**Hand-over after the customer visit: automatic develop and bake system**

The customer is a start-up that sells exposure machines to sensor pilot lines. Its users have nothing to finish the exposed wafers on, so it wants an automatic develop and bake system to stand beside its own machine. The first three must be with users this year, then about 12 a year. They aim at €80,000 to build each, with no tooling money up front.

**Work**
- 200 mm wafers, 0.725 mm thick, in SEMI cassettes: 6.35 mm pitch, 12.7 mm H-bar. One cassette is loaded by hand and comes back finished, at 25 wafers an hour.
- Recipe: bake 90 s, cool, develop 60 s, rinse and spin dry 40 s, bake 90 s at the same temperature, cool.
- Bakes up to 250 °C, within ±1 °C across the wafer at 110 °C, ready 30 minutes after a cold start.
- Spin speed up to 6,000 rpm.
- It must also carry a 1 kg setting jig between stations, at setting speed.
- Two alkaline developers are used on the same day and must never mix. At least 8 litres of each on board; refilling one must not stop work with the other.

**Place**
- Clean room with air flowing down from the ceiling.
- Floor space 1,600 wide by 1,350 mm deep, height 1,850 mm. Another machine stands against the left side.
- Cassette set down no higher than 1,150 mm.
- Rolled in on its own wheels, 500 kg at most.
- House supplies at the back: air at 0.5 MPa, nitrogen, vacuum, pure water and tempered cooling water at 3 bar, all on 6 mm tube; 25 mm drain, 50 mm wet exhaust. Hot exhaust comes from above on a 42 mm hose.
- 200 V, 20 A twist-lock socket; 3 kW.

**Safety**
- An open door stops all motion.
- A full developer container may leak without wetting the floor.
- A power cut must not drop a wafer or leave liquid running.

---

## What the hourly rate and two developers ask for

Each wafer needs the hot plate twice. With 20 s allowed per exchange, that is 2 × (90 + 20) = 220 s, or 16 wafers an hour from one plate. The brief wants 25, so I need two hot plates, which give 32 at best. Two developers that never mix also want two cups, canisters and drain traps. The machine becomes two complete lanes, each with a cup, a hot plate and a chill plate, served by one robot. Once the canisters can be filled with the doors shut, one lane can be refilled while the other runs.

## Eight stations round one robot

| Choice | Alternative | Why it loses |
|---|---|---|
| Stations in a circle, robot in the middle | Stations in a row | Two cups, two ovens and the stage take 1,453 mm of the 1,600 before any walls, and the robot needs a further axis of about 1,160 mm |
| Hot plate stacked over chill plate | Four separate casings | Seen from the robot, the stations and the cups' shutter walls would fill 359° of 360°, leaving no room for partitions and posts |
| Own robot | Bought wafer robot | Quicker, but I expect it to be the largest single item in the €80,000 |
| Cup cut from solid | Moulded, or welded from sheet | 24 cups a year don't pay for a mould; sheet puts welded seams in the wet trough |

Cups and ovens stand 511 mm from the robot's axis. The cassette stage is at the front and a centring nest at the rear. The folded arm with a wafer sweeps a radius of 247 mm, inside the shutter walls at 315 mm. At a cup the wrist stays inside that wall, so only blade and wafer pass its 216 × 40 mm port.

## Into a 5.6 mm gap

Wafers at 6.35 mm pitch leave 5.6 mm between them. Blade, skin and pads are 3.5 mm thick, which leaves 2.1 mm in all. Four vacuum pads of 10 mm bore hold the wafer with 314 mm² × 0.06 MPa = 19 N.

Both links are 200 mm long. Belts of 72:36 and 21:42 teeth keep the blade radial, so reach needs one motor. Turn and reach share one joint module: frameless motor, 50:1 hollow strain wave reducer and absolute encoder.

| Axis | Needs | Has |
|---|---|---|
| Lift, 340 mm | about 12 kg with the jig (estimate), 118 N | 2π × 0.64 N m / 0.01 m × 0.9 = 360 N, with brake |
| Turn, ±190° | about 0.7 kg m² at full reach with the jig (estimate) | 16 N m: 360°/s in 0.3 s |
| Reach | less than turn | same module |
| Spin | wafer ½ × 0.053 × 0.1² = 0.00027 kg m² | 1.27 N m: 6,000 rpm in 0.13 s for the wafer alone, without drag |
| Chuck lift, 50 mm | about 5 kg (estimate), 49 N | 32 mm cylinder, 402 N |
| Nozzle swing | hose drag, to be tested | 0.42 N m × 3 = 1.26 N m, before losses |
| Nozzle lift, shutter, lid | up to 1.5 kg (estimate), 15 N | 16 mm guided cylinder, 100 N |

Arm and column load the lift rail with about 20 N m. Even over the rail's 20 mm width that is 1 kN, against a 21.2 kN carriage.

A turn of 380° can't end on a plain pair of pins. A loose ring between housing and column lets the column's pin pass, then stops it at ±192°.

## Spinning in a wet cup

A 400 W servo drives the spindle directly, since it reaches the speed wanted. Vacuum enters the hollow shaft between two PTFE lip seals. On the 20 mm journal they run at π × 0.02 × 100 = 6.3 m/s, against 18 m/s allowed. The journal is hardened and ground for them.

The chuck rises 50 mm and brings the wafer 20 mm above the cup's rim for hand-over. Its 80 mm disc fits the blade's 92 mm fork. Round the wafer, a 45° cone turns the spray down. The exhaust pipe stands 20 mm above the trough floor under an umbrella, so that it draws air, not liquid.

## A plate at 250 °C

Plate and closing disc weigh about 2.7 kg. Heating them by 225 K takes 2.7 × 900 × 225 = 547 kJ, or 11 minutes at 800 W without losses. That leaves about 19 of the 30 minutes for losses and settling; whether they are enough has to be measured.

At the posts, 105 mm out, the plate grows 105 × 23×10⁻⁶ × 225 = 0.54 mm. The three ceramic posts therefore slide in radial slots, held by 8 N springs. Alumina pins carry the wafer 0.1 mm above the face; the face and the pins' seats are cut in one set-up.

The lid's cylinder stands behind the casing, joined by a necked stainless arm on ceramic spacers.

## Pieces and processes at 12 a year

With no tooling money and users waiting, nothing we make is moulded or cast.

| Family | Material | Process and what it asks |
|---|---|---|
| Base frame | stainless 304, 40 × 40 × 4 tube | sawn, drilled, TIG welded; square-cut ends |
| Lower doors, base panels | stainless 304, 1.5 mm | laser-cut; doors also bent |
| Cabinet | 6063-T6 stock profile, acrylic, 5052 sheet | sawn or laser-cut; panes stand in slots with room to grow |
| Deck | 6061-T6, 10 mm | laser-cut, threaded, epoxy-coated against developer |
| Robot plates and links | 6061-T6 | milled; bearing seats bored |
| Cup and its rings | PP | turned; cup also milled; rings lift off for cleaning |
| Chuck | acetal | turned, grooves milled |
| Spindle shaft | stainless 420 | turned, hardened, ground |
| Hot and chill plates | 6061, T6 only as bought | milled; chill cover brazed on, wafer face skimmed afterwards |
| Leak trays | PP sheet | laser-cut, welded |

Servos, reducers, ball screw, cylinders, valves, canisters and controllers are bought.

## Liquids beside electrics

Canisters, traps and most liquid lines stay in the outer bays over the trays. The electrical box sits at the rear middle under a hood. Leak sensors in both trays cut the water and canister valves. The mains inlet lies above all wet ports.

Robot cables hang in a loop inside the lift's guard, and those for the arm go up through the hollow joints. Ovens have glass-fibre leads. Each nozzle's tube rises in an arch and follows the swing.

## Building it and getting back in

Weld the base, fit electrics and valve panels, then the deck. The robot's lift and column, built on the bench, go down through the deck and the arm follows. Then come cups, ovens and stage, the cabinet with its doors, the trays, and last the base's panels and doors.

The left side is blocked by the neighbour, so the left cup is served through the front door. The operator panel takes the front right, so the right side has two interlocked hatches, one at the cup and one at the oven, each 450 × 630 mm clear. Ovens open from behind.

## Check against the brief

| Target | Verdict |
|---|---|
| 1,600 × 1,350 × 1,850 mm | Met: 1,424 × 1,201 × 1,667 over screw heads, handles and dampers |
| 500 kg on wheels | Estimate 390 kg dry, to be weighed; three 200 kg castors carry 600 |
| Cassette height 1,150 mm | Met: 1,044 |
| Cassette fit | H-bar met: 13 mm slot. Blade to be tested: 2.1 mm total room, less the arm's sag |
| 25 wafers an hour | To be tested; plate time allows 32, and one cup 3,600 / (60 + 40 + 20) = 30 if a whole cassette takes the same developer |
| 250 °C, ±1 °C, 30 minutes | To be tested |
| 6,000 rpm | Servo and seals are rated for it; balance to be tested |
| 1 kg jig | To be tested at setting speed |
| Two developers, 8 l each, refill while running | Volume met: 10 l canisters. Separation met inside the machine: separate lanes, up to a drain port each; on the one house drain the waste would meet, so the second port needs a line of its own. Refill missed: each canister has its own vent valve, but no port is free for filling, so a fitting must come off behind an open lower door, and an open door has to stop all motion. Each canister needs a filling port, piped to a self-closing coupling over its tray. Coupling and vent valve must be worked through an opening in the shut lower door, screened from the chuck lift; the two couplings must differ, so that no developer gets into the wrong lane. How opening, screen and piping fit round the chuck lift has to be worked out; the model below has none of this, and it holds up its release |
| House supplies | Sizes met: 6 mm unions, 25 and 50 mm hose ports, 42 mm on the roof; air, nitrogen, vacuum, pure water and exhausts each need a branch to either side, so four 6 mm tees and a branch each for 50 and 42 mm hose come in the box. The drain needs a second line from the house, and the cooling water a return at the left rear; the customer must be asked for both |
| Air from the ceiling | Enters through slots in the roof over the cups and the robot; to be tested |
| 3 kW, 20 A | To be tested: main ratings add to 3.55 kW (17.8 A), but don't all peak together. To make sure of that, the controller speeds up one spindle at a time, with both heaters off and 1.27 N m at most. At 6,000 rpm that takes 0.80 kW, twice its rating: 3.55 − 1.60 + 0.40 = 2.35 kW before losses. At steady speed the heaters are on again, and all but the spindles adds to 3.55 − 0.80 = 2.75 kW; the spindles' drag and all losses must be measured against the 0.25 kW left |
| Open door stops motion | Missed at the two lower doors: they have no switch, and the chuck lifts move behind them. Both must get switches on the upper doors' relay; their places and the way of their leads past the meters have to be worked out. Until the canisters can be filled through the shut doors, every refill will then stop both lanes. The model below doesn't have these switches, and they hold up its release. Upper doors and side hatches act on a two-channel relay, to be tested, also for the time a spindle takes to stop from 6,000 rpm: if a hand can reach it sooner, doors and hatches need locks |
| Container leak | Met: about 21 l free in each tray, for a canister's 10 l |
| Power cut | Provided: liquid valves shut, vacuum valves open, lift brake closes; to be tested. The wafers are held only while the house vacuum lasts: if it can fail with the power, which the customer must tell us, the vacuum lines need check valves and a reservoir |
| €80,000 | Not costed: parts and hours must be priced before release; own robot, shared joint module, stock profiles and no moulds serve it |
| First three this year | Not shown: needs a schedule with suppliers' lead times and all open items, above and below |

Trade-offs I accept, except the last point, which stays open:
- The blade is thin for the cassette, so a 1 kg jig bends it about 4 mm. The jig can't enter a cassette, and at full speed and reach it would slide off the pads. While the arm carries the jig, the controller therefore moves turn and reach one at a time, at 30°/s at most, reached in 1 s. At 650 mm that is 0.38 m/s². By its weight alone the jig needs a friction of 0.04 for this, and 0.03 more on the sloping blade.
- Changing the cassette opens a door, so it stops both lanes. Once the lower doors have switches, so does setting a liquid's flow, which can then be read only through the shut door.
- Each hot plate has one heater circuit, so edge and centre can't be trimmed apart. If the wafer test exceeds ±1 °C, the heater must be split into two circuits.
- Lowered nozzles still end 40 mm above the wafer, to clear the rim.
- The cooling tube between the chill plates crosses the middle bay, where there is no tray. As the electrical box sits there, the tube must run unbroken through a wider sleeve that drains into the trays. The sleeve's place and fixing have to be worked out; the model below doesn't have it, and it holds up its release.

design.py (build123d, millimetres) builds the pieces and their assembly, and ends with product, the parts list, where each made piece names the folder of its shop programs. Its other words: bodies: what moves as one, the first standing still; joins: how the copies of a body hold; joints: a tree, each at 0 in the pose drawn; stops: copies that meet at the end of a range; couples: gears, screws, belts and cables; followers: pushed along until they touch; cables: drawn only; order: each copy with the way it comes from, and how far; show: about six seconds of the product at work; yearly: how many are made in a year; spec: the ratings, loads, sizes and flows of such a product; turn: leaves its place by turning; drives: what moves each axis; tools: tool points with their payload. Part 1 of 7:

FILE: design.py
"""Automatic wafer develop and bake system: two develop cups, two bake and chill stacks, one transfer robot."""
import math
from contextlib import contextmanager
from functools import cache

from build123d import *


# ---------------------------------------------------------------- sizes: cabinet
WIDTH, HEIGHT = 1420, 1600
DEPTH = 1100
DECK_Z, DECK_T = 780, 10
SKIN = 1.5  # stainless doors and panels
TUBE, TUBE_WALL, TUBE_R = 40, 4, 6  # base frame
BASE_Z0, BASE_Z1 = 85, DECK_Z - DECK_T
POST_X = WIDTH / 2 - SKIN - TUBE / 2
POST_YS = (TUBE / 2, DEPTH - SKIN - TUBE / 2)
MID_Y = sum(POST_YS) / 2
LONG_RAIL, CROSS_RAIL = 2 * POST_X - TUBE, POST_YS[1] - POST_YS[0] - TUBE
RAIL_ZS = (BASE_Z0 + TUBE / 2, BASE_Z1 - TUBE / 2)
CROSS_XS = (-POST_X, -170, 170, POST_X)
MAGNET_X, METER_SCREW_XS, HATCH_X, UTILITY_SCREW_X = 45, (430, 640), 455, 480
DECK_SCREW_YS, BOX_SCREW_YS, VALVE_SCREW_YS = (-470, 0, 470), (400, 470), (-350, -70)  # from the middle of a cross rail
PANEL_SCREW_ZS = (125, 431, 738)
CORNER, CORNER_T, CORNER_Z = 160, 12, 113
BEARER, BEARER_YS = (40, 20, 2), (260, 400, 640, 850)  # under the leak trays
RIVET_NUT, RIVET_NUT_HEAD = 9, 11.4
FOOT_AT, CASTOR_AT, CASTOR_HOLES = 12, 85, (80, 60)  # from the inner corner of the frame

DOOR_X0, DOOR_X1, DOOR_Z0, DOOR_Z1, DOOR_Y, DOOR_DEEP = 2, 699, 86, 777, -26, 20
PIVOT_Y, PIVOT_SCREWS, WASHER_T, LOCK_WASHER_T = DOOR_Y + DOOR_DEEP / 2, (24.7, 36.7), 0.8, 0.5
PIVOT_ZS = (DOOR_Z0 + SKIN + WASHER_T, DOOR_Z1 - SKIN - WASHER_T)
SIGHT_Z, SIGHT_H, SIGHT_R, SIGHT_LAP, SIGHT_T = 650, 138, 8, 8, 6
METER_SIGHTS, CONTROL_SIGHT = {-1: (472, 642), 1: (430, 642)}, (47, 122)
LOWER_DOOR_OPEN, DOOR_OPEN = 106.5, {-1: 145.2, 1: 145.8}
PULL_X, PULL_Z, PULL_CUT = 42, 500, (36, 92)
METER_XS, METER_Z, METER_PORTS, METER_SCREWS = (615, 574, 533, 492, 451), 655, 35, 18
METERS = {-1: ("rinse", "developer", "back rinse", "purge"), 1: ("purge", "rinse", "developer", "back rinse", "cooling")}  # from the outside in
CONTROL_X, CONTROL_ZS = 83, (667, 601)

BAR, BAR_H, TRIM = 30, 40, 15  # the cabinet's profiles are a profile maker's stock sections, bought by the metre
PANE_T, PANE_AT, SLOT_W, SLOT_D = 3, 10, 3.4, 6
PANE_GROWTH = 0.004  # room in the slots for warmth and moisture
SERVICE, SERVICE_X, SERVICE_Z, SERVICE_LAP, SERVICE_T = (450, 630), 415, 1165, 15, 2  # hatches behind the ovens
SIDE_HATCH_Y, SIDE_LAP, SIDE_HATCH_T, SIDE_SWITCH_Y, SWITCH_GAP = 258, 24, 4, 110, 9  # hatches in the right side, from its middle
CORE, CORE_AT, RAIL_CORES, SILL_CORES = 4.2, 17, (12, 28), (20, 100)
INNER_X, HEAD_Z, ROOF_Z = WIDTH / 2 - BAR, HEIGHT - TRIM - BAR_H, HEIGHT - TRIM
SILL_Z0, SILL_Z1, SILL_CAP = 825, 945, 2
GUSSET, GUSSET_HOLE, GUSSET_T, DECK_GUSSET = 30, 20, 4, 420
RAIL_TAP, ROOF_SCREW_XS, ROOF_SCREW_YS = 24, (-600, -200, 200, 600), (-300, 300)
CENTRE_POST, CENTRE_POST_IN = (40, 18), 21
SASH, SASH_T, SASH_CORES, SASH_CAP = 40, 20, (10, 30), 2  # door profile
SASH_Z0, SASH_H, WINDOW_H = SILL_Z1 + WASHER_T, 596, 262
LEFT_DOOR, RIGHT_DOOR, WINDOW = (-678, -159), (-157, 331), (353, 678)
MULLION, MULLION_X, WINDOW_SCREW_Z = 20, 343, 1100
HANDLE_Z, HANDLE_L, HANDLE_SCREWS = 1308, 127, 108
STOP_X, STOP_MAGNETS, STOP_SWITCHES, STOP_Z, STOP_T = -158, 10, 30, 1528, 4
PIN_XS = (LEFT_DOOR[0] + SASH_CORES[1], RIGHT_DOOR[1] - SASH_CORES[1])
PIVOT_STUD, PIVOT_COLLAR, PIVOT_PIN, HEAD_SOLID, MULLION_SEAT = 18, 3, 14, 28, 17  # the doors' top pivots, in the solid part of the head rail
SILL_PIN_XS = (*PIN_XS, MULLION_X, WINDOW[0] + SASH_CORES[1], WINDOW[1] - SASH_CORES[1])

CONSOLE_X, CONSOLE_Z, CONSOLE_W, CONSOLE_H, CONSOLE_T = 516.5, 1376.5, 323, 333, 2  # operator panel; the rest from its middle
CONSOLE_SCREWS = [(x, z) for x in (-96, 96) for z in (-153, 150)] + [(x, z) for x in (-151, 151) for z in (-120, 110)]
HOOD_SCREWS = [(x, z) for x in (-152, 152) for z in (-60, 60)]
SCREEN_Z, BEZEL, SCREEN_CUT, SCREEN, SCREEN_SCREWS = 30, (292, 216), (270, 200), (208, 157), (220, 208)
KEY_Z, STOP_KEY_X, KEY_XS, LAMP_X, POWER_XS = -120, -70, (0, 24, 48, 72), -124, (111, 132)

# ---------------------------------------------------------------- sizes: plan of the deck
WAFER = 200
ROBOT_Y, CUP_X, CUP_Y = 600, 440, 340
OVEN_Y = 2 * ROBOT_Y - CUP_Y
STATION_R, STATION_A = math.hypot(CUP_X, ROBOT_Y - CUP_Y), math.degrees(math.atan2(ROBOT_Y - CUP_Y, CUP_X))
STAGE_Y, STAGE, STAGE_TOP, STAGE_POSTS, STAGE_FRONT_XS = 195, (290, 230, 18), 1044, (240, 180), (-100, -54, 54, 100)
GUIDES, GUIDE, GUIDE_LEAD, SENSOR_AT, SENSOR_Z = (160, 130), (16, 8), 4, (172, 96), 1053
GUIDE_L, BAR_GUIDE_L, GUIDE_SCREW_END = 40, 54, 8
H_BAR_SLOT, H_BAR_Y, CASSETTE_KEY = 13, -12, (84, -98)  # for the 12.7 H-bar of a SEMI E1 cassette; reversed, its rails stand on the keys
NEST_Y, NEST_PINS, NEST_POSTS, NEST_SEAT = 950, (164, 132), (110, 150), 1042
PARTITION_X, PARTITION_YS, PARTITION_GUSSETS, PARTITION_LAP, CLIP_H = 198, (90, 316), (70, 190), 4.5, 30
CLIP_Y = PARTITION_YS[1] + MULLION / 2 - PARTITION_LAP
BAY_T, BAY_Y, BAY_XS, BAY_TOP, BAY_GUSSETS = 6, 580, (352, 676), 1305, (380, 514, 648)
DECK_HOLE, FOOT_HOLE, OVEN_HOLE, GROMMET_LIP = 20, 25, 60, 2  # cable ways

# develop cup and spindle below the rim
CUP_D, CUP_WALL, CUP_Z0, CUP_Z1, CUP_FLOOR, CUP_RIM, CUP_MOUTH = 286, 6, 925, 1000, 8, 1030, 216
CUP_HOLE, LEG_R, LEG_D, DRAIN_R, DRAIN_A, DRAIN_D, JET_R = 126, 115, 16, 116, -45, 32, 50
CUP_SEAT_D, CUP_SEAT_T, EXHAUST_R, EXHAUST_D, EXHAUST_WEIR, PIPE_Z = 280, 8, 98, 50, 20, 750
DISH_ZS, DISH_DRAIN_R, COLLAR_D, COLLAR_H, UMBRELLA_R = (48, 60), 70, 30, 6, 128
CORE_RS, LEDGE_Z, PILOT_PLAY, TROUGH_R, BEAD = (58, 62, 66), 44, 0.3, 4, 4  # the bowl's inner wall: inside, pilot, outside; room for the pipes' welds
SPLASH_SPIGOT, SPLASH_LIP, TAP_Z = 12, 2.5, 800
VACUUM_RS, VACUUM_DEEP, SLOT_Z, SEAL_GROOVE = (18, 34), 0.5, -18, (12.5, 3, 5)  # the groove: its root, and its edges from the shaft's end
CHUCK_Z, CHUCK_D, CHUCK_LIFT, PUSH_X, BUSH_SCREWS = 1000, 80, 50, 76, 19
LIFT_PLATE_Z, LIFT_PLATE_T, HOUSING_H, LANTERN_H, SPINDLE_PILOT = 828, 12, 75, 50, 50
GALLERY_Z, GALLERY_H, JOURNAL_D, SEAL_D, SEAL_H = 46, 8, 20, 30, 7  # the vacuum's way into the shaft, between two seals
SPINDLE_BEARING_ZS, WAVE_H, SPINDLE_CAP_T, SPINDLE_CAP_PCD = (-4, 62), 1.6, 5, 41  # the lower bearing locates, the upper one floats
SEAT_ROOM = 0.5  # the housing clears the lantern's spigot and the lower bearing that stands on it, so that the screws clamp the lift plate
SERVO_PCD, SERVO_PILOT, SERVO_SHAFT, CYLINDER_HOLES = 70, 50, 14, 32.5
SHUTTER_R, SHUTTER_WALL, PORT, PORT_Z = 315, (260, 525), (216, 40), 1052

# nozzle units: post x, heading of the arm, width and top of the pedestal, height of the arm
NOZZLES = {"Rinse": (560, 24, 70, 1163, 1337), "Developer": (378, 36, 80, 1147, 1358)}
PARKED = {"Rinse": -14, "Developer": 36}  # headings of the baths
SWING_ENDS = (-24, 41)  # headings at the stops, toward the middle of the machine
VANE_R, VANE_T, VANE_ANGLE, VANE_Z, SWING_STOP_R = 29.5, 6, 50, 50.5, 24
HOME_R, HOME_GAP, HOME_L = 25.5, 0.5, 26
LANCE_TOP, ARCH_ZS, TIE_ANGLE = 1366, (1465, 1438), 30
SLEEVE, SLEEVE_TOP, SLEEVE_SHORT = (7.94, 6.35), 2, 10  # 5/16 x 1/4 inch tube, which keeps the developer tube straight down to its tip
EYE_Z, EYE_STUD, EYE_TURN = 1402, 7, 27  # the eye on the developer hub
NOZZLE_Y, PEDESTAL_DEEP, PEDESTAL_MID, POST_D, POST_TOP, ARM_D, LANCE, LANCE_D = 140, 120, -30, 12, 1330, 8, 250, 6
GUIDED_H, GUIDED_STROKE, GUIDED_FEET, GUIDED_TOP = 134, 75, 11, 21  # guided air cylinder
PEDESTAL_FOOT, BLOCK_H, SWING_C, SWING_TEETH, BATH_TOP, BATH_PIPE = 10, 46, 58.6, (60, 20), 1100, 20
POST_SIZE, GLAND_BORE, GLAND_SEAT, GLAND_R = POST_D - 0.02, 13.5, 18, 22  # the post's bearings are bonded to it
FOOT_SCREWS, FOOT_WAY = [(-22, -45), (22, -45)], (0, -68)
ACCESS, ACCESS_Z, ACCESS_LAP, ACCESS_TOP_SCREW, ACCESS_PITCH = (84, 310, 8), 950, 13, 1085, 95  # each pedestal's side is open behind a cover
PEDESTAL_WALL, PEDESTAL_TOP, PEDESTAL_SPIGOT, PURGE_Z = 2, 3, 8, 6  # the developer gland's purge, and the lid's spigot
TUBE_HOLDER_Y, TUBE_HOLDER_REACH, TUBE_HOLDER_H = -32, 23, 60  # keeps the developer tube behind the rinse arm's sweep

# bake and chill stack inside its casing
OVEN, OVEN_TOP, OVEN_T, SHELF_T, SHELF_POSTS, STANDOFF = 290, 1356, 2, 8, 250, 160
SHELF_ZS = (DECK_Z + STANDOFF + SHELF_T, DECK_Z + 2 * (STANDOFF + SHELF_T))
PLATE_D, PLATE_T, DISC_T, PLATE_POST, PLATE_POST_R, PIN_R, PIN_LIFT = 230, 20, 4, 88, 105, 35, 20
PLATE_H = PLATE_POST + DISC_T + PLATE_T
GROOVE, GROOVE_RS, DISC_SCREW_R, EDGE_PIN_R = 6.5, (88, 56), 72, WAFER / 2 + 5
HEATER_D, HEATER_GRIP = 6, 0.04  # its groove is so much shallower
PIN_HOLE, PIN_SEAT, PIN_FOOT, PROXIMITY, PROXIMITY_R = 5, 6, 1, 0.1, 70
POST_SLOT, SLIDE_SHOULDER, SLIDE_WASHER_T = (7, 5.1), 16, 1
LID_H, BAFFLE_R, DUCT_X, DUCT_D, DUCT_SPIGOT, CASING_SCREWS = 22, 90, -114, 42, 30, 100
LID_GAP, LID_WALL, BAFFLE_Z, LID_PIPE, LID_PIPE_R, LID_PIPE_ZS, PIPE_FLANGE_T = 2, 6, 8, (8, 6), 16, (44, 153), 3  # air enters under the rim, and leaves by the pipe
DAMPER_H, DAMPER_SEAT, DAMPER_SPIGOT, DAMPER_OPEN, COLLAR_R, COLLAR_TAP_Z = 24, 20, 25, 45, 36, -5
LID_X, LID_SPACER, LID_ARM_T, LID_NECK, LID_BRACKET_W = 170, 6, 6, 24, 60  # the lid's cylinder stands behind the casing
SHELF_WAY, SHELF_SLOT, OVEN_WAY, LID_WAY = (-20, -125), (90, 24, 8), 60, (215, 0)

# transfer robot
LIFT, LINK, BLADE_REACH, FOLD = 340, 200, 250, -15  # FOLD: the shoulder's angle; the wrist stands 2 LINK sin(FOLD) from the axis
FLANGE, FLANGE_T, OPENING = (-95, 155, -110, 142), 15, (-76, 136, -92, 122)
FLANGE_SCREWS = [(x, y) for x in (-85, 145) for y in (-100, 132)]
GUARD_T, GUARD_ZS, GUARD_WAY_Y, GUARD_WAY_ZS, GUARD_LIP_Y = 2, (300, 510, 720), -45, (470, 510), -73
SPINE_XS, SPINE_Y, SPINE_T, SPINE_SCREW_XS, SPINE_PIN_XS = (-68, 128), 102, 12, (-50, 30, 110), (-10, 70)
FOOT_Z, FOOT_T, FOOT_FRONT, TIE_AT, MOTOR_SEAT = 225, 20, -84, (-52, -68), 8
LOOP_OPENING, LOOP_Y, LOOP_Z, LOOP_TIE, LOOP_TIE_SCREWS = (-30, 44, -76, 40), -68, 190, (8, 450), 48  # the loop rises by half the lift, inside the guard
RAIL_Z, RAIL_L, RAIL_PITCH, CARRIAGE_Z = 490, 460, 60, 305
SCREW_AT, MOTOR_AT, LEAD, BUFFER_AT = (92, 45), (92, -45), 10, (-20, 66)
BELT_GUARD, BELT_GUARD_SINK, BELT_GUARD_SCREWS = (52, 140, 38), 15, [(0, -10), (0, 10)]  # midway between the screw and its motor
TABLE_Z, TABLE_T, SLIDE_Y, SLIDE_Z0, SLIDE_SCREW_XS, SLIDE_PIN_XS = 346, 15, 60, 265, (-28, 0, 28), (-14, 14)
RAIL_DATUM, CARRIAGE_DATUM = (12, 180), (24, 16)  # pins that the rail's and the carriage's sides are pushed against
RIM_D, RIM_H, RIM_PCD, REDUCER_PCD, OUTPUT_PCD, INPUT_PCD, OUTPUT_Z, RATIO = 102, 14, 93, 74, 40, 25.5, 20, 50
JOINT_L, CAP_PCD, CAP_T, LINER_D = 74, 72, 4, 16
SHIELD_RS, SHIELD_H, SHIELD_GAP, SOCKET_R, SOCKET_L, LEAD_R = (21.3, 23.3), 14.5, 21, 28, 40, 26.4  # the leads run between the shield and the housing
COLUMN_D, COLUMN_TOP, SHOULDER_Z = 110, 950, 936
TURN_Z = TABLE_Z + TABLE_T + RIM_H
TURN, TURN_STOP = 190, 192  # the controller's range, and the hard stop beyond it
RING_FLOAT, RING_H, RING_SLOT, RING_PIN_R, RING_PIN_A = 19, 19.5, (4.6, 8.5), 46.5, 22.5  # the stop ring lets the column pass half a turn
MAPPER_Z = 890
LINK_H, LINK_FLOOR, LINK_WALL, LINK_COVER, LINK_STEP = 34, 4, 7, 1, 38
UPPER_RS, FORE_RS, HUB_PCD, PIN_PCD = (46, 30), (28, 33), 28.5, 22
UPPER_TEETH, FORE_TEETH, BELT_Z = (72, 36), (21, 42), 18
SUN_BEARING, SUN_BEARING_Z, SUN_BOSS, SUN_SHOULDER, INPUT_ROOM = (LINER_D, 22, 4), 2.5, 28, 20, (26, 1.5)  # steadies the liner tube under the shoulder pulley
UPPER_IDLER, FORE_IDLER, IDLER_D, IDLER_H, IDLER_THROW = (110, 17), (110, 9), 20, 21, 2  # a quarter turn changes a belt's path by 0.7
BLADE_T, BLADE_SKIN, BLADE_ROOT, BLADE_PORT, WRIST_CAP, PAD_T = 2.5, 0.5, 8, 32, 16, 0.5

# base interior
TRAY, TRAY_T, TRAY_AT, CLEAT_W, CLEAT_PLAY, LEAK_AT = (486, 876, 60), 6, (400, 441), 20, 1, (400, 120)
TRAY_TAIL = (186, 218)  # reaches past the electrical box to the rear panel
CANISTER_AT, CANISTER_H, TRAP_AT, TRAP_D, TRAP_H = (525, 330), 315, (525, 640), 160, 250
TRAP_INLET, TRAP_BATHS, TRAP_STUB, TRAP_COCK_Z = (0, -40), [(52, -8), (-52, -8)], 40, 16
TRAP_DIP, TRAP_DIP_Y, TRAP_SPOUT = 70, 45, 50
BOX, BOX_T, BOX_Y, EAR_T = (900, 560, 150), 4, 900, 4
BOX_HOOD_GAP, BOX_HOOD_EAVES, BOX_SKIRT_AT, BOX_HOOD_SCREWS = 40, 10, 50, [(-200, 100), (200, 100)]
BOX_Z = BASE_Z0 + TUBE + BOX[1] / 2
BOARD, BOARD_HOLES, BOARD_AT = (100, 72), (90, 62), [(170, -20), (280, -20), (390, -20), (280, 58), (390, 58)]
BOARD_T, BOARD_INPUT, BOARD_OUTPUT, BOARD_SUPPLY = 1.6, (-42, 0), (42, 0), (-26, 29)  # the middles of its connectors
BOX_WAYS, BOX_WAY, BOX_WAY_AT = (-380, -260, -130, 0, 130, 260, 380), (100, 76, 10), 100
FAN_AT, FAN_HOLES = (300, 560), 105
UTILITIES, UTILITY_Z = {"cooling": 480, "air": 514, "vacuum": 548, "nitrogen": 582, "water": 616}, 360
EXHAUST_AT, DRAIN_AT, MAINS_AT, INLET_D, INLET_PCD, INLET_DEEP = (570, 600), (570, 240), (-510, 688), 51, 67, 44  # the inlet lies above all wet ports
VALVE_Z, VALVE_PANEL = 585, (340, 360, 4)

ALU, ALU_SHEET, PROFILE, STAINLESS, FREE_STAINLESS = "aluminium 6061-T6", "aluminium 5052-H32", "aluminium 6063-T6", "stainless steel 304", "stainless steel 303"
SILVER, PALE, GREY, DARK = "#d6d6d8 anodised aluminium", "#b9beb6 paint", "#b4b4ac paint", "#23272b paint"
PITCHES = {3: 0.5, 4: 0.7, 5: 0.8, 6: 1, 8: 1.25, 12: 1.75}
CLEAR = {3: 3.4, 4: 4.5, 5: 5.5, 6: 6.6, 8: 9}
TIGHT, SLIP = {3: 2.98, 4: 3.98}, 4.02  # reamed, for pins that are pressed in, and for a 4 mm pin's free end
PIN_SLOT = (6, 9)  # length and depth: of two dowels, one stands in a hole and the other in a slot that points at it
KEYWAYS = {3: (1.8, 1.4), 5: (3, 2.3)}  # DIN 6885, by the key's width: depth in the shaft and in the hub
KEY_L, SERVO_KEY_Z, SCREW_KEY_Z = 16, 19, -44

# ---------------------------------------------------------------- features
CUT = Mode.SUBTRACT
UP, DOWN, LEFT, RIGHT, FRONT, BACK = (0, 0, 1), (0, 0, -1), (-1, 0, 0), (1, 0, 0), (0, -1, 0), (0, 1, 0)
AXES = {"x": (Plane.YZ, RIGHT, 1), "y": (Plane.XZ, BACK, -1), "z": (Plane.XY, UP, 1)}
MIDDLE = [(0, 0)]


def polar(r, angle):
    return r * math.cos(math.radians(angle)), r * math.sin(math.radians(angle))


def ring(d, count, start=0):
    return [polar(d / 2, start + 360 * k / count) for k in range(count)]


def grid(w, h, x=0, y=0):
    return [(x + i * w / 2, y + j * h / 2) for i in (-1, 1) for j in (-1, 1)]


def level(points, z):
    return [(x, y, z) for x, y in points]


def on(at, z=UP, x=None):
    """A place at a point, whose z axis looks along z."""
    return Plane(at, x or (BACK if z[0] else RIGHT), z).location


def oblong(x0, x1, y0, y1, r=0):
    return [(x, y, r) for x, y in ((x0, y0), (x1, y0), (x1, y1), (x0, y1))]


def centred(w, h, r=0, x=0, y=0):
    return oblong(x - w / 2, x + w / 2, y - h / 2, y + h / 2, r)


def outline(points):
    """A face from corners (x, y) or (x, y, radius)."""
    with BuildSketch() as face:
        Polygon(*[p[:2] for p in points], align=None)
        for x, y, r in (p for p in points if len(p) > 2 and p[2]):
            fillet(face.vertices().sort_by_distance((x, y, 0))[0], r)
    return face.sketch


def circles(d, at=MIDDLE):
    with BuildSketch() as face:
        with Locations(*at):
            Circle(d / 2)
    return face.sketch


def hull(r1, r2, length):
    """Two circles on the x axis and their tangents."""
    lean = 90 - math.degrees(math.asin((r1 - r2) / length))
    (x1, y1), (x2, y2) = polar(r1, lean), polar(r2, lean)
    with BuildSketch() as face:
        with BuildLine():
            Line((x1, -y1), (length + x2, -y2))
            ThreePointArc((length + x2, -y2), (length + r2, 0), (length + x2, y2))
            Line((length + x2, y2), (x1, y1))
            ThreePointArc((x1, y1), (-r1, 0), (x1, -y1))
        make_face()
    return face.sketch


def arc_slot(r, start, end, wide):
    with BuildSketch() as face:
        SlotArc(Edge.make_three_point_arc(polar(r, start), polar(r, (start + end) / 2), polar(r, end)), wide)
    return face.sketch


def straight_slot(long, wide, x=0, y=0, turn=0):
    with BuildSketch() as face:
        with Locations((x, y)):
            SlotOverall(long, wide, rotation=turn)
    return face.sketch


def pad(sketch, a, b, axis="z", mode=Mode.ADD):
    """Extrudes a sketch, or a list of corners, from a to b along an axis."""
    plane, way, sense = AXES[axis]
    sketch = outline(sketch) if isinstance(sketch, list) else sketch
    extrude(plane.offset(sense * min(a, b)) * sketch, amount=abs(b - a), dir=way, mode=mode)


def pocket(sketch, a, b, axis="z"):
    pad(sketch, a, b, axis, CUT)


def boss(d, a, b, at=MIDDLE, axis="z"):
    pad(circles(d, at), a, b, axis)


def bore(d, a, b, at=MIDDLE, axis="z"):
    pad(circles(d, at), a, b, axis, CUT)


def tap(d, face, depth, at=MIDDLE, axis="z"):
    """A blind thread, with the tap drill's run-on below it."""
    bore(d, face, face + depth, at, axis)
    bore(d - PITCHES[d], face, face + depth + math.copysign(3 * PITCHES[d], depth), at, axis)


def key_seat(d, wide, z):
    """In the side of a shaft that looks to -x."""
    pocket(straight_slot(KEY_L, wide, 0, z, 90), KEYWAYS[wide][0] - d / 2, -d, "x")


def countersink(d, points, way):
    """For ISO 10642 heads, in a face that looks along way."""
    with Locations(*[on(at, way) for at in points]):
        Cone(d / 2, 1.12 * d, 0.62 * d, align=(Align.CENTER, Align.CENTER, Align.MAX), mode=CUT)


def spin(points, mode=Mode.ADD):
    """Revolves corners (radius, z) about the z axis."""
    revolve(Plane.XZ * outline(points), Axis.Z, mode=mode)


def strip(path, t, r):
    """The section of a sheet that lies left of a path of right angles, bent at the inside radius r."""
    ways = [(Vector(*b) - Vector(*a)).normalized() for a, b in zip(path, path[1:])]
    near, far = [], []
    for point, before, after in zip(path, [None, *ways], [*ways, None]):
        out = sum((Vector(-w.Y, w.X) for w in (before, after) if w is not None), Vector()) * t
        turn = 0 if before is None or after is None else round(before.cross(after).Z)
        near.append((*point, {0: 0, 1: r + t, -1: r}[turn]))
        far.append((point[0] + out.X, point[1] + out.Y, {0: 0, 1: r, -1: r + t}[turn]))
    return near + far[::-1]


def pan(w, h, deep, t):
    """A sheet on z = 0 with four flanges bent up."""
    for axis, span, length in (("y", w, h), ("x", h, w)):
        pad(strip([(-span / 2, deep), (-span / 2, 0), (span / 2, 0), (span / 2, deep)], t, t), 2 * t + 0.5 - length / 2, length / 2 - 2 * t - 0.5, axis)


def thread(d, a, b, male=False, pitch=None):
    return {"male": male, "d": d, "pitch": pitch or PITCHES[d], "from": list(a), "to": list(b)}


def tapped(d, z0, z1, at):
    return [thread(d, (x, y, z0), (x, y, z1)) for x, y in at]


PIECES, MAKERS = {}, {}


def made(name, material, finish, **more):
    def enter(maker):
        PIECES[name], MAKERS[name] = {"folder": name.lower().replace(" ", "_").replace("-", "_"), "material": material, "finish": finish, **more}, maker
        return maker
    return enter


def bought(name, sold_as, material=None, finish=None, grams=None, **more):
    def enter(maker):
        facts = {"bought": sold_as, "material": material, "finish": finish, "grams": grams, **more}
        PIECES[name], MAKERS[name] = {key: value for key, value in facts.items() if value is not None}, maker
        return maker
    return enter


# ---------------------------------------------------------------- standard parts
SCREW_KINDS = {"Cap": "ISO4762", "Button": "ISO7380", "Sunk": "ISO10642", "Set": "ISO4026"}
CAP_HEADS, BUTTON_HEADS = {3: 5.5, 4: 7, 5: 8.5, 6: 10, 8: 13}, {3: 5.7, 4: 7.6, 5: 9.5}
NUTS = {4: (7, 3.2), 5: (8, 4.7), 12: (18, 10.8)}
BEARINGS = {6000: (10, 26, 8), 6001: (12, 28, 8), 6002: (15, 32, 9), 6801: (12, 21, 5)}


def hexagon(flats, x=0, y=0):
    return [(x + u, y + v) for u, v in ring(flats / math.cos(math.pi / 6), 6)]


def make_screw(kind, d, length):
    r = d / 2
    head = {"Cap": lambda: [(r, 0), (CAP_HEADS[d] / 2, 0), (CAP_HEADS[d] / 2, 0.9 * d), (0.45 * CAP_HEADS[d], d)],
            "Button": lambda: [(r, 0), (BUTTON_HEADS[d] / 2, 0), (BUTTON_HEADS[d] / 2, 0.1 * d), (0.72 * d, 0.36 * d), (0.42 * d, 0.55 * d)],
            "Sunk": lambda: [(r, -0.62 * d), (1.12 * d, 0)], "Set": lambda: [(r, 0)]}[kind]()
    top = head[-1][1]
    with BuildPart() as screw:
        spin([(0, -length), (0.78 * r, -length), (r, 0.11 * d - length), *head, (0, top)])
        pocket(hexagon({"Cap": 0.8, "Set": 0.5}.get(kind, 0.62) * d), top, top - 0.4 * d)
    return screw.part


def make_sleeve(outer, inner, length):
    with BuildPart() as sleeve:
        boss(outer, 0, length)
        if inner:
            bore(inner, 0, length)
    return sleeve.part


for number, (inner, outer, wide) in BEARINGS.items():
    bought(f"Bearing {number} inner ring", f"BEARING {number}")(lambda d=inner, D=outer, b=wide: make_sleeve(d + 0.32 * (D - d), d, b))
    bought(f"Bearing {number} outer ring", f"BEARING {number}")(lambda d=inner, D=outer, b=wide: make_sleeve(D, d + 0.32 * (D - d) + 0.2, b))
bought("Dowel 3x24", "ISO2338 3x24")(lambda: make_sleeve(3, 0, 24))
bought("Lock washer", "serrated lock washer M4, DIN 6798 A", "stainless spring steel 301", "stainless steel", 0.15)(lambda: make_sleeve(8, 4.3, LOCK_WASHER_T))
bought("Washer M4", "ISO7089 M4")(lambda: make_sleeve(9, 4.3, WASHER_T))
bought("Washer M5", "ISO7089 M5")(lambda: make_sleeve(10, 5.3, SLIDE_WASHER_T))
for long in (16, 30):
    bought(f"Dowel 4x{long}", f"hardened dowel pin 4 m6 x {long}, steel, ISO 8734", "hardened steel, 60 HRC", "ground steel", long / 10)(lambda h=long: make_sleeve(4, 0, h))
bought("Door stud", "STUD M4x8")(lambda: make_sleeve(4, 0, 8))
bought("Door tag", "RFID tag 14 x 2 for a door switch, self-adhesive", "PBT", "black plastic", 0.5)(lambda: make_sleeve(14, 0, 2))
bought("Pivot washer", "nylon washer 5.3 x 9 x 0.8", "PA6", "white plastic", 0.05)(lambda: make_sleeve(9, 5.3, WASHER_T))
bought("Strike plate", "strike disc 14 x 1.5 for a magnetic catch, self-adhesive", "stainless steel 430", "stainless steel", 2)(lambda: make_sleeve(14, 0, 1.5))
bought("Lid spacer", "steatite spacer 4.5 x 12 x 6", "ceramic", "white ceramic", 1.6)(lambda: make_sleeve(12, CLEAR[4], LID_SPACER))
bought("Blade pad", "PEEK vacuum pad ring 14 x 10 x 0.5, for 250 C", "PEEK", "#c9b48c plastic", 0.05)(lambda: make_sleeve(14, 10, PAD_T))
bought("Leak sensor", "optical floor leak sensor 24 V, with a relay contact 2 A", "PP", "#e07820 plastic", 40)(lambda: make_sleeve(32, 0, 14))


def make_sun_bearing_ring(inner, outer):
    a, b, wide, edge = inner / 2, outer / 2, SUN_BEARING[2], 0.3
    with BuildPart() as race:
        spin([(a + edge, 0), (b - edge, 0), (b, edge), (b, wide - edge), (b - edge, wide), (a + edge, wide), (a, wide - edge), (a, edge)])
    return race.part


for name, sizes, grams in (("inner", (SUN_BEARING[0], 18), 1.5), ("outer", (18.2, SUN_BEARING[1]), 2.5)):
    bought(f"Bearing 16x22 {name} ring", "thin-section deep groove ball bearing 16 x 22 x 4, shielded, 0.97 kN", "bearing steel", "bright steel", grams)(lambda sizes=sizes: make_sun_bearing_ring(*sizes))


def make_ceramic_pin(length):
    with BuildPart() as pin:
        spin([(0, 0), (1.2, 0), (1.5, 0.3), (1.5, length, 1), (0, length)])
    return pin.part


bought("Lift pin", "alumina wafer lift pin 3 x 50, rounded tip", "ceramic", "white ceramic", 1.4)(lambda: make_ceramic_pin(50))


@bought("Proximity pin", "alumina proximity pin 3 x 6.1, length ground to 0.005, rounded tip, foot 2.4", "ceramic", "white ceramic", 0.2)
def make_proximity_pin():
    top = PIN_SEAT + PROXIMITY
    with BuildPart() as pin:  # its foot stands on the seat's flat floor, clear of the reamer's ledge
        spin([(0, 0), (1.2, 0), (1.2, PIN_FOOT + 0.3), (1.5, PIN_FOOT + 0.6), (1.5, top, 1), (0, top)])
    return pin.part


@bought("Edge guide", "alumina wafer guide, cone 8 x 5 on a 3 mm shank", "ceramic", "white ceramic", 0.6)
def make_edge_guide():
    with BuildPart() as guide:  # leads in a wafer that arrives 4 aside
        spin([(0, 0.5 - PIN_SEAT), (1.5, 0.5 - PIN_SEAT), (1.5, 0), (4, 0), (0.8, 5), (0, 5)])
    return guide.part


def make_parallel_key(wide):
    with BuildPart() as key:
        pad(straight_slot(KEY_L, wide), 0, wide)
    return key.part


for size, grams in ((3, 1.08), (5, 2.93)):
    bought(f"Parallel key {size}", f"parallel key DIN6885 A {size} x {size} x {KEY_L}, steel C45", "steel C45", "bright steel", grams)(lambda b=size: make_parallel_key(b))


@bought("Spindle seal", "rotary shaft seal 20 x 30 x 7, PTFE lip in a stainless case, dry running, for vacuum, 18 m/s", "PTFE", "dark grey plastic", 5, flexible=True)
def make_spindle_seal():
    lip, r = JOURNAL_D / 2, SEAL_D / 2
    with BuildPart() as seal:  # its back lies on z = 0
        spin([(lip + 1.5, 0), (r, 0), (r, SEAL_H), (r - 0.8, SEAL_H), (r - 0.8, 0.8), (lip + 2, 0.8), (lip + 0.8, 3), (lip + 0.8, 5), (lip, 5), (lip, 2.8)])
    return seal.part


@bought("Wave washer", "wave spring washer for bearing 6201, 31.6 x 26.4 x 0.4, 50 N", "spring steel", "bright steel", 0.744, flexible=True)
def make_wave_washer():
    rise = (WAVE_H + 0.2 - 0.4) / 2
    edge = lambda d: Edge.make_spline([(*polar(d / 2, a), rise + rise * math.cos(math.radians(3 * a))) for a in range(0, 360, 10)], periodic=True)
    with BuildPart() as washer:  # 3 high when free; drawn 0.2 into the cap
        extrude(Face.make_surface_from_curves(edge(26.4), edge(31.6)), amount=0.4, dir=UP)
    return washer.part


def make_cable_tie(d):
    with BuildPart() as tie:  # pulled tight: it bites into the tube
        boss(d + 2.4, -1.8, 1.8)
        pad(oblong(d / 2, d / 2 + 5, -2.5, 2.5), -2.5, 2.5)
        pad(oblong(d / 2, d / 2 + 12, -0.6, 0.6), -1.8, 1.8)
        bore(d - 0.4, -2.5, 2.5)
    return tie.part


for name, size in (("Rinse tie", 10), ("Developer tie", 6)):
    bought(name, f"cable tie 3.6 x 140, nylon, 180 N, closed round {size} mm", "PA6", "black plastic", 0.3)(lambda d=size: make_cable_tie(d))


@bought("Tube holder", "screw-in stand-off eye M4 for a 6 mm tube, 60 high", "acetal (POM)", "#c4c6c6 plastic", 6, threads=[thread(4, (0, 0, 0), (0, 0, -4), True)])
def make_tube_holder():
    with BuildPart() as holder:
        boss(4, -4, 0)
        boss(8, 0, TUBE_HOLDER_H)
        pad(hull(4, 5.5, TUBE_HOLDER_REACH), TUBE_HOLDER_H - 8, TUBE_HOLDER_H)
        bore(6.2, 0, TUBE_HOLDER_H, [(TUBE_HOLDER_REACH, 0)])
    return holder.part


TIE_BAR_HOLES, TIE_BAR_H = [(-LOOP_TIE_SCREWS / 2, 0), (LOOP_TIE_SCREWS / 2, 0)], LOOP_Y - 3 - (FOOT_FRONT - 1)


@bought("Tie bar", "strain relief bar 60 x 12 with slots for cable ties, two M4 threads", "PA6", "black plastic", 10, threads=tapped(4, 0, 10, TIE_BAR_HOLES))
def make_tie_bar():
    with BuildPart() as bar:
        pad(centred(60, 12, 2), 0, TIE_BAR_H)
        pocket(oblong(-19, 19, 0, TIE_BAR_H - 5, 1), -6, 6, "y")
        bore(4, 0, 10, TIE_BAR_HOLES)
    return bar.part


@bought("Chuck seal", "ORING 12.5x1.5", "rubber EPDM", "black rubber")
def make_chuck_seal():
    with BuildPart() as seal:
        Torus(7, 0.75)
    return seal.part


bought("Slide spring", "compression spring 0.7 x 7, 11 free, 2.1 N/mm, closed and ground ends, stainless", "stainless spring steel 301", "stainless steel", 0.4, flexible=True)(
    lambda: make_sleeve(7, 5.6, SLIDE_SHOULDER - SHELF_T - SLIDE_WASHER_T))  # fitted 7 long, it presses with 8 N


@bought("Slide screw", f"shoulder screw 5 x {SLIDE_SHOULDER}, M4", STAINLESS, "stainless steel", 5, threads=[thread(4, (0, 0, 0), (0, 0, -8), True)])
def make_slide_screw():
    top = SLIDE_SHOULDER + 4
    with BuildPart() as screw:  # the shoulder seats on z = 0
        spin([(0, -8), (1.6, -8), (2, -7.6), (2, 0), (2.49, 0), (2.49, SLIDE_SHOULDER), (4.5, SLIDE_SHOULDER), (4.5, top - 0.4), (4.1, top), (0, top)])
        pocket(hexagon(2.5), top, top - 2.5)
    return screw.part


@bought("Door pivot", f"cantilever pin 4 x {PIVOT_PIN} with a hexagon collar 10 x {PIVOT_COLLAR} and an M5 stud, hardened", "hardened steel, 45 HRC", "nickel", 6,
        threads=[thread(5, (0, 0, 0), (0, 0, -PIVOT_STUD), True)])
def make_door_pivot():
    tip = PIVOT_COLLAR + PIVOT_PIN
    with BuildPart() as pin:  # the collar seats on z = 0
        spin([(0, -PIVOT_STUD), (2, -PIVOT_STUD), (2.5, 0.5 - PIVOT_STUD), (2.5, PIVOT_COLLAR), (2, PIVOT_COLLAR), (2, tip - 1), (1.4, tip), (0, tip)])
        pad(hexagon(10), 0, PIVOT_COLLAR)
    return pin.part


EYE_FOOT = NOZZLES["Developer"][4] + ARM_D / 2 + EYE_STUD


@bought("Hub eye", "screw-in swivel eye M4 for a 6 mm tube, bore 10", STAINLESS, "stainless steel", 11, threads=[thread(4, (0, 0, 0), (0, 0, -EYE_STUD), True)])
def make_hub_eye():
    centre = [(0, EYE_Z - EYE_FOOT)]
    with BuildPart() as eye:  # its tip clamps the arm
        boss(4, -EYE_STUD, 0)
        pad(hexagon(7), 0, centre[0][1] - 6)
        boss(14, -1.5, 1.5, centre, "y")
        bore(10, -1.5, 1.5, centre, "y")
    return eye.part


@bought("Rivet nut", "countersunk blind rivet nut M6, sheet 3.5-6", STAINLESS, "stainless steel", 4, threads=tapped(6, -9, -16, MIDDLE))
def make_rivet_nut():
    r, head = RIVET_NUT / 2, RIVET_NUT_HEAD / 2
    with BuildPart() as nut:  # setting folds its neck to a collar behind the wall
        spin([(3.6, 0), (head, 0), (r, r - head), (r, -15.6), (r - 0.4, -16), (3, -16), (3, -9), (3.6, -9)])
    return nut.part


LUG_T, LUG_END = 1.6, (14, 0, 2.1)


@bought("Ring terminal", "bare ring terminal 2.5 mm2, M4", "copper, tinned", "tin", 1.2)
@bought("Plate terminal", "bare ring terminal 2.5 mm2, M4, nickel, for 400 C", "nickel", "nickel", 1.2)
@bought("Cord eye", "swaged eye M4 for a 2.5 mm wire rope, 2 kN", STAINLESS, "stainless steel", 1.2)
def make_lug():
    with BuildPart() as lug:
        pad([(-4, -4, 3.9), (4, -4), (7.5, -1.5), (7.5, 1.5), (4, 4), (-4, 4, 3.9)], 0, LUG_T)
        boss(4.2, 7, LUG_END[0], [(0, LUG_END[2])], "x")
        bore(2.6, 8, LUG_END[0], [(0, LUG_END[2])], "x")
        bore(4.3, 0, LUG_T)
    return lug.part


def make_grommet(w, h, r, t):
    """For an opening w x h with corners r, in a wall that lies under z = 0."""
    def shape(more):
        return circles(w + 2 * more) if w == 2 * r else centred(w + 2 * more, h + 2 * more, r + more)

    with BuildPart() as grommet:
        pad(shape(0), -t, 0)
        for z in (0, -t - 2):
            pad(shape(GROMMET_LIP), z, z + 2)
        pocket(shape(-GROMMET_LIP), -t - 2, 2)
    return grommet.part


for name, across, thick in (("Deck grommet", DECK_HOLE, DECK_T), ("Foot grommet", FOOT_HOLE, DECK_T), ("Oven grommet", OVEN_HOLE, DECK_T), ("Guard grommet", DECK_HOLE, GUARD_T)):
    bought(name, f"rubber grommet for a {across} mm hole, {across} x {across - 2 * GROMMET_LIP}, {thick} mm panel", "rubber EPDM", "black rubber", round(across * (thick + 8) / 100), flexible=True)(
        lambda d=across, t=thick: make_grommet(d, d, d / 2, t))
for name, sizes, thick, material in (("Box grommet", BOX_WAY, BOX_T, "rubber EPDM"), ("Shelf grommet", SHELF_SLOT, SHELF_T, "silicone")):
    bought(name, f"grommet strip for a {thick} mm panel, cut to length", material, "black rubber", 12, flexible=True)(lambda sizes=(*sizes, thick): make_grommet(*sizes))


def make_stud_part(d, length, stud, stud_length, hole=0, flats=False, way=0):
    """A post or buffer on z = 0 with a stud below, and a thread in its top or a way through it."""
    with BuildPart() as post:
        pad(hexagon(d) if flats else circles(d), 0, length)
        boss(stud, -stud_length, 0)
        if hole:
            bore(hole, length, length - 2.5 * hole)
        if way:
            bore(way, -stud_length, length)
    return post.part


def stud_part(name, sold_as, material, finish, grams, d, length, stud, stud_length, hole=0, flats=False, way=0):
    threads = [thread(stud, (0, 0, 0), (0, 0, -stud_length), True)] + (tapped(hole, length, length - 2.5 * hole, MIDDLE) if hole else [])
    bought(name, sold_as, material, finish, grams, threads=threads)(lambda: make_stud_part(d, length, stud, stud_length, hole, flats, way))


stud_part("Long magnet", "screw-in magnetic catch 12 x 23, M4, 3 kg", "steel", "nickel", 18, 12, 23, 4, 5)
stud_part("Short magnet", "screw-in magnetic catch 12 x 8.5, M4, 2 kg", "steel", "nickel", 7, 12, 8.5, 4, 4)
stud_part("Standoff", "hexagon standoff M6 x 160, male and female", STAINLESS, "stainless steel", 210, 14, STANDOFF, 6, 18, 6, True)
stud_part("Stage standoff", "hexagon standoff M6 x 246, male and female", STAINLESS, "stainless steel", 325, 14, STAGE_TOP - STAGE[2] - DECK_Z, 6, 10, 6, True)
stud_part("Ceramic post", "steatite insulating post 14 x 88, M4 male and female", "ceramic", "white ceramic", 36, 14, PLATE_POST, 4, 10, 4)
stud_part("Board spacer", "hexagon standoff M3 x 10, male and female", "brass", "nickel", 2, 5.5, 10, 3, 4, 3, True)
stud_part("Baffle spacer", "hexagon standoff M3 x 8, male and female", STAINLESS, "stainless steel", 2, 5.5, LID_H - LID_WALL - BAFFLE_Z, 3, 4, 3, True)
stud_part("Buffer", "rubber buffer 12 x 20, M4 stud", "rubber", "black rubber", 5, 12, 20, 4, 8)
stud_part("Buffer post", "hexagon standoff M6 x 59, male and female M4", STAINLESS, "stainless steel", 55, 12, DECK_Z - TABLE_Z - TABLE_T - LIFT - 20, 6, 9, 4, True)
stud_part("Push rod", "cylinder rod extension 12 x 51, M8 male and M6 female", STAINLESS, "stainless steel", 48, 12, LIFT_PLATE_Z - BASE_Z1 - 7, 8, 12, 6)
stud_part("Plate sensor", "Pt100 screw-in sensor M4, for 400 C, with a glass-fibre lead", STAINLESS, "stainless steel", 6, 7, 12, 4, 10, 0, True)
stud_part("Cut-out", "bimetal thermal cut-out 280 C, 250 V 10 A, M4 stud", "ceramic", "white ceramic", 9, 16, 12, 4, 10)
stud_part("Home sensor", "inductive proximity sensor M5, threaded barrel, range 1.5 mm, 24 V", STAINLESS, "stainless steel", 3, 4, 4, 5, HOME_L - 4)
stud_part("Mapping sensor", "reflective laser wafer mapping sensor, range 150 to 300 mm, 24 V, M6 stud", "aluminium", "black paint", 20, 14, 25, 6, 7)
stud_part("Relief valve", "spring relief valve 0.3 MPa with a pull ring for venting, M8", STAINLESS, "stainless steel", 45, 14, 32, 8, 10, 0, True)
stud_part("Level switch", "float level switch for a pressure canister, 24 V, M8", "PP", "white plastic", 30, 14, 18, 8, 10, 0, True)
stud_part("Barb", "barbed fitting M5, 4 mm tube", STAINLESS, "stainless steel", 2, 6, 9, 5, 4, 0, True, 2)
stud_part("Push-in fitting", "push-in fitting M6, 6 mm tube, straight", "brass", "nickel", 6, 10, 14, 6, 4, 0, True, 4)
stud_part("Jet", "PTFE jet nozzle M6, 4 mm tube", "PTFE", "white plastic", 2, 8, 10, 6, 12, 0, True)
stud_part("Cassette sensor", "photoelectric cassette sensor 10 x 60, 24 V, M4 stud", "ABS", "#27408b plastic", 9, 10, 60, 4, 6)
stud_part("Door switch", "RFID door switch, 24 V, two safety outputs, M4 stud", "ABS", "black plastic", 8, 12, 7, 4, 4)
stud_part("Hatch switch", "RFID guard switch, side-sensing to 12 mm, 24 V, two safety outputs, M4 stud", "ABS", "black plastic", 8, 12, 7, 4, PANE_T)
stud_part("Thumb screw", "flat knurled thumb screw M4 x 8, head 16 x 3.5, DIN 653", STAINLESS, "stainless steel", 6, 16, 3.5, 4, 8)
stud_part("Clamp knob", "knurled thumb screw M3 x 8, head 10 x 5", "PA6", "white plastic", 1, 10, 5, 3, 8)
stud_part("Joint socket", "hybrid socket with its keyed plug, 3 power and 6 signal contacts, 60 V 10 A, M8 stud", "brass", "nickel", 24, 14, SOCKET_L, 8, CAP_T - 0.5)


ROD_THREAD = 20


def make_rod(d, length, hole):
    with BuildPart() as rod:
        boss(d, 0, length)
        bore(hole, 0, ROD_THREAD)
        bore(hole, length, length - ROD_THREAD)
    return rod.part


for name, long in (("Cup leg", CUP_Z0 - CUP_SEAT_T - DECK_Z), ("Tie rod", DECK_Z - FOOT_Z - FOOT_T)):
    bought(name, f"ground shaft {LEG_D} x {long}, both ends tapped M6", "stainless steel 420", "ground steel", round(1.55 * long),
           threads=tapped(6, 0, ROD_THREAD, MIDDLE) + tapped(6, long, long - ROD_THREAD, MIDDLE))(lambda h=long: make_rod(LEG_D, h, 6))


@bought("Purge elbow", "push-in elbow M6 with a throttle, 4 mm tube", "PBT", "black plastic", 5, threads=[thread(6, (0, 0, 0), (0, 0, -4), True)])
@bought("Elbow fitting", "push-in elbow M6, 4 mm tube", "PBT", "light grey plastic", 4, threads=[thread(6, (0, 0, 0), (0, 0, -4), True)])
def make_elbow_fitting():
    with BuildPart() as elbow:
        boss(6, -4, 0)
        boss(9, 0, 10)
        boss(7, 0, 12, [(0, 5.5)], "x")
    return elbow.part


@bought("Rotary elbow stem", "rotary push-in elbow M6, 4 mm tube", "brass", "nickel", 3, threads=[thread(6, (0, 0, 0), (0, 0, -4), True)])
def make_rotary_elbow_stem():
    with BuildPart() as stem:
        spin([(0, -4), (3, -4), (3, 0), (4.5, 0), (4.5, 1), (2.5, 1), (2.5, 9), (4.5, 9), (4.5, 10), (0, 10)])
    return stem.part


@bought("Rotary elbow banjo", "rotary push-in elbow M6, 4 mm tube", "PBT", "light grey plastic", 2)
def make_rotary_elbow_banjo():
    with BuildPart() as banjo:
        boss(9, 1.05, 8.95)
        boss(7, 0, 12, [(0, 5)], "x")
        bore(5.1, 0, 10)
    return banjo.part


@bought("Gusset", "corner bracket 30 x 30 x 16 for aluminium profile", "aluminium A380", "aluminium", 11)
def make_gusset():
    with BuildPart() as gusset:  # the corner runs along y; the legs lie along x and z
        pad([(0, 0), (GUSSET, 0), (GUSSET, GUSSET_T), (GUSSET_T, GUSSET), (0, GUSSET)], -8, 8, "y")
        pocket(oblong(GUSSET_T, GUSSET, GUSSET_T, GUSSET), -6, 6, "y")
        bore(CLEAR[5], 0, GUSSET_T, [(GUSSET_HOLE, 0)])
        bore(CLEAR[5], 0, GUSSET_T, [(0, GUSSET_HOLE)], "x")
    return gusset.part

@bought("Foot", "levelling foot M12 x 120, base 55, 500 kg", "steel", "black steel", 190, threads=[thread(12, (0, 0, 40), (0, 0, 148), True)])
def make_foot():
    with BuildPart() as foot:
        spin([(0, 0), (27.5, 0, 2), (27.5, 9, 4), (12, 24), (12, 28), (6, 28), (6, 148), (0, 148)])
        pad(hexagon(19), 28, 40)
    return foot.part


def make_hex_nut(d):
    flats, thick = NUTS[d]
    with BuildPart() as nut:
        pad(hexagon(flats), 0, thick)
        bore(d, 0, thick)
    return nut.part


for size in NUTS:
    bought(f"Nut M{size}", f"ISO4032 M{size}")(lambda d=size: make_hex_nut(d))


CASTOR = "equipment castor, wheel 80 x 30 in nylon, swivelling on a plate 100 x 85, 200 kg"


@bought("Castor fork", CASTOR, "steel", "black steel", 430)
def make_castor_fork():
    with BuildPart() as fork:  # the plate's top lies on z = 0
        pad(centred(100, 85, 8), -3, 0)
        bore(9, -3, 0, grid(*CASTOR_HOLES))
        boss(64, -16, -3)
        for y in (-22.5, 20):
            pad([(-24, -15), (24, -15), (50, -66, 8), (38, -82, 8), (22, -72)], y, y + 2.5, "y")
        boss(10, -23.3, 23.3, [(36, -68)], "y")
    return fork.part


@bought("Castor wheel", CASTOR, "PA6", "black plastic", 130)
def make_castor_wheel():
    with BuildPart() as wheel:
        spin([(5.05, -19.8), (12, -19.8), (12, -9), (31, -9), (31, -15), (40, -15, 4), (40, 15, 4), (31, 15), (31, 9), (12, 9), (12, 19.8), (5.05, 19.8)])
    return wheel.part


@bought("Pivot screw", "shoulder screw 5 x 2.5, M4, low head", STAINLESS, "stainless steel", 2, threads=[thread(4, (0, 0, 0), (0, 0, -7), True)])
def make_pivot_screw():
    with BuildPart() as screw:
        spin([(0, -7), (2, -7), (2, 0), (2.5, 0), (2.5, 2.5), (4.5, 2.5), (4.5, 4.5), (0, 4.5)])
        pocket(hexagon(2.5), 4.5, 2.5)
    return screw.part


def snap_arms(opening, sheet, length):
    """Two sprung arms on a case, whose barbs catch behind a sheet that lies under z = 0."""
    for side in (-1, 1):
        edge, flip = opening / 2 - 0.2, lambda points: [(side * (edge + out), z) for out, z in points]
        pocket(flip([(-2, 0), (-1, 0), (-1, -length), (-2, -length)]), -6, 6, "x")
        pocket(flip([(-2, 0), (1, 0), (1, -0.5), (-2, -0.5)]), -6, 6, "x")
        pad(flip([(-0.5, -sheet), (0.7, -sheet), (0, -sheet - 4), (-0.5, -sheet - 4)]), -5, 5, "x")
        for x in (-6, 5):
            pocket(flip([(-2, 0), (0, 0), (0, -length), (-2, -length)]), x, x + 1, "x")


@bought("Door pull", "recessed snap-in pull 45 x 101, chromed", "ABS", "chrome", 30)
def make_door_pull():
    with BuildPart() as pull:  # the door's face lies on z = 0, the cup below
        pad(centred(45, 101, 4), 0, 2)
        pad(centred(PULL_CUT[0] - 0.4, PULL_CUT[1] - 0.4, 3), -17, 0)
        pocket(centred(24, 82, 3), -15.5, 2)
        snap_arms(PULL_CUT[1], SKIN, 15)
    return pull.part


@bought("Handle", "slim pull handle 127 x 20, holes 108", "PA6-GF30", "black plastic", 42)
def make_handle():
    half = HANDLE_L / 2
    with BuildPart() as handle:  # stands on z = 0, along y
        pad([(-half, 0), (16 - half, 0), (24 - half, 20, 6), (half - 24, 20, 6), (half - 16, 0), (half, 0), (half, 30, 12), (-half, 30, 12)], -10, 10, "x")
        pad(centred(20, HANDLE_L, 9.5), 0, 30, mode=Mode.INTERSECT)
        bore(CLEAR[4], 0, 30, [(0, -HANDLE_SCREWS / 2), (0, HANDLE_SCREWS / 2)])
        bore(8, 15, 30, [(0, -HANDLE_SCREWS / 2), (0, HANDLE_SCREWS / 2)])
    return handle.part


@bought("Sash cap", "end cap 20 x 40 for aluminium profile", "PA6", "black plastic", 2)
def make_sash_cap():
    with BuildPart() as cap:
        pad(oblong(0, SASH, -SASH_T / 2, SASH_T / 2, 1), -SASH_CAP, 0)
        boss(CORE - 0.6, 0, 6, [(SASH_CORES[0], 0)])
        for z in (1, 2.5, 4):  # ribs, which the core hole crushes
            boss(CORE + 0.08, z, z + 0.8, [(SASH_CORES[0], 0)])
        bore(CORE, -SASH_CAP, 0, [(SASH_CORES[1], 0)])
    return cap.part


@bought("Corner cap", "quarter-round corner cap R15 for aluminium profile", "PA6", "black plastic", 2)
def make_corner_cap():
    with BuildPart() as cap:
        Sphere(TRIM)
        pad(oblong(0, TRIM, -TRIM, 0), 0, TRIM, mode=Mode.INTERSECT)
    return cap.part


# ---------------------------------------------------------------- bought drives
def make_servo_case(length):
    with BuildPart() as case:  # the flange's face lies on z = 0, the body below
        pad(centred(60, 60, 5), -8, 0)
        pad([(x * a, y * b) for a, b, corner in ((1, 1, 1), (-1, 1, -1), (-1, -1, 1), (1, -1, -1)) for x, y in ((30, 12), (12, 30))[::corner]], 25 - length, -8)
        boss(54, -length, 25 - length)  # encoder
        pad(centred(30, 14, 2), -length - 10, -length)  # socket
        boss(SERVO_PILOT - 0.03, 0, 3)
        bore(CLEAR[5], -8, 0, ring(SERVO_PCD, 4, 45))
        bore(SERVO_SHAFT + 0.1, -30, 3)
    return case.part


def make_motor_shaft(d, inside, outside, flat, key=0):
    with BuildPart() as shaft:
        boss(d, -inside, outside)
        pocket(oblong(d / 2 - 0.5, d, -d, d), outside - flat, outside)
        if key:
            key_seat(d, key, SERVO_KEY_Z)
    return shaft.part


for name, sold_as, long, grams, key in (("Spin servo", "AC servo motor 400 W, 200 V, 1.27 N m, 6000 rpm, 60 flange, encoder", 110, 1200, 0),
                                        ("Lift servo", "AC servo motor 200 W, 200 V, 0.64 N m, 60 flange, keyway, 24 V brake, absolute multi-turn encoder", 120, 1200, 5)):
    bought(f"{name} case", sold_as, "aluminium", "black paint", grams)(lambda h=long: make_servo_case(h))
    bought(f"{name} shaft", sold_as, "steel", "ground steel", 70)(lambda b=key: make_motor_shaft(SERVO_SHAFT, 29.9, 30, 24, b))

STEPPER, STEPPER_HOLES = "two-phase stepper motor, 42 square, 40 long, shaft 5 with a flat, 1.7 A, 0.42 N m", 31
bought("Stepper shaft", STEPPER, FREE_STAINLESS, "ground steel", 5)(lambda: make_motor_shaft(5, 14.9, 24, 20))
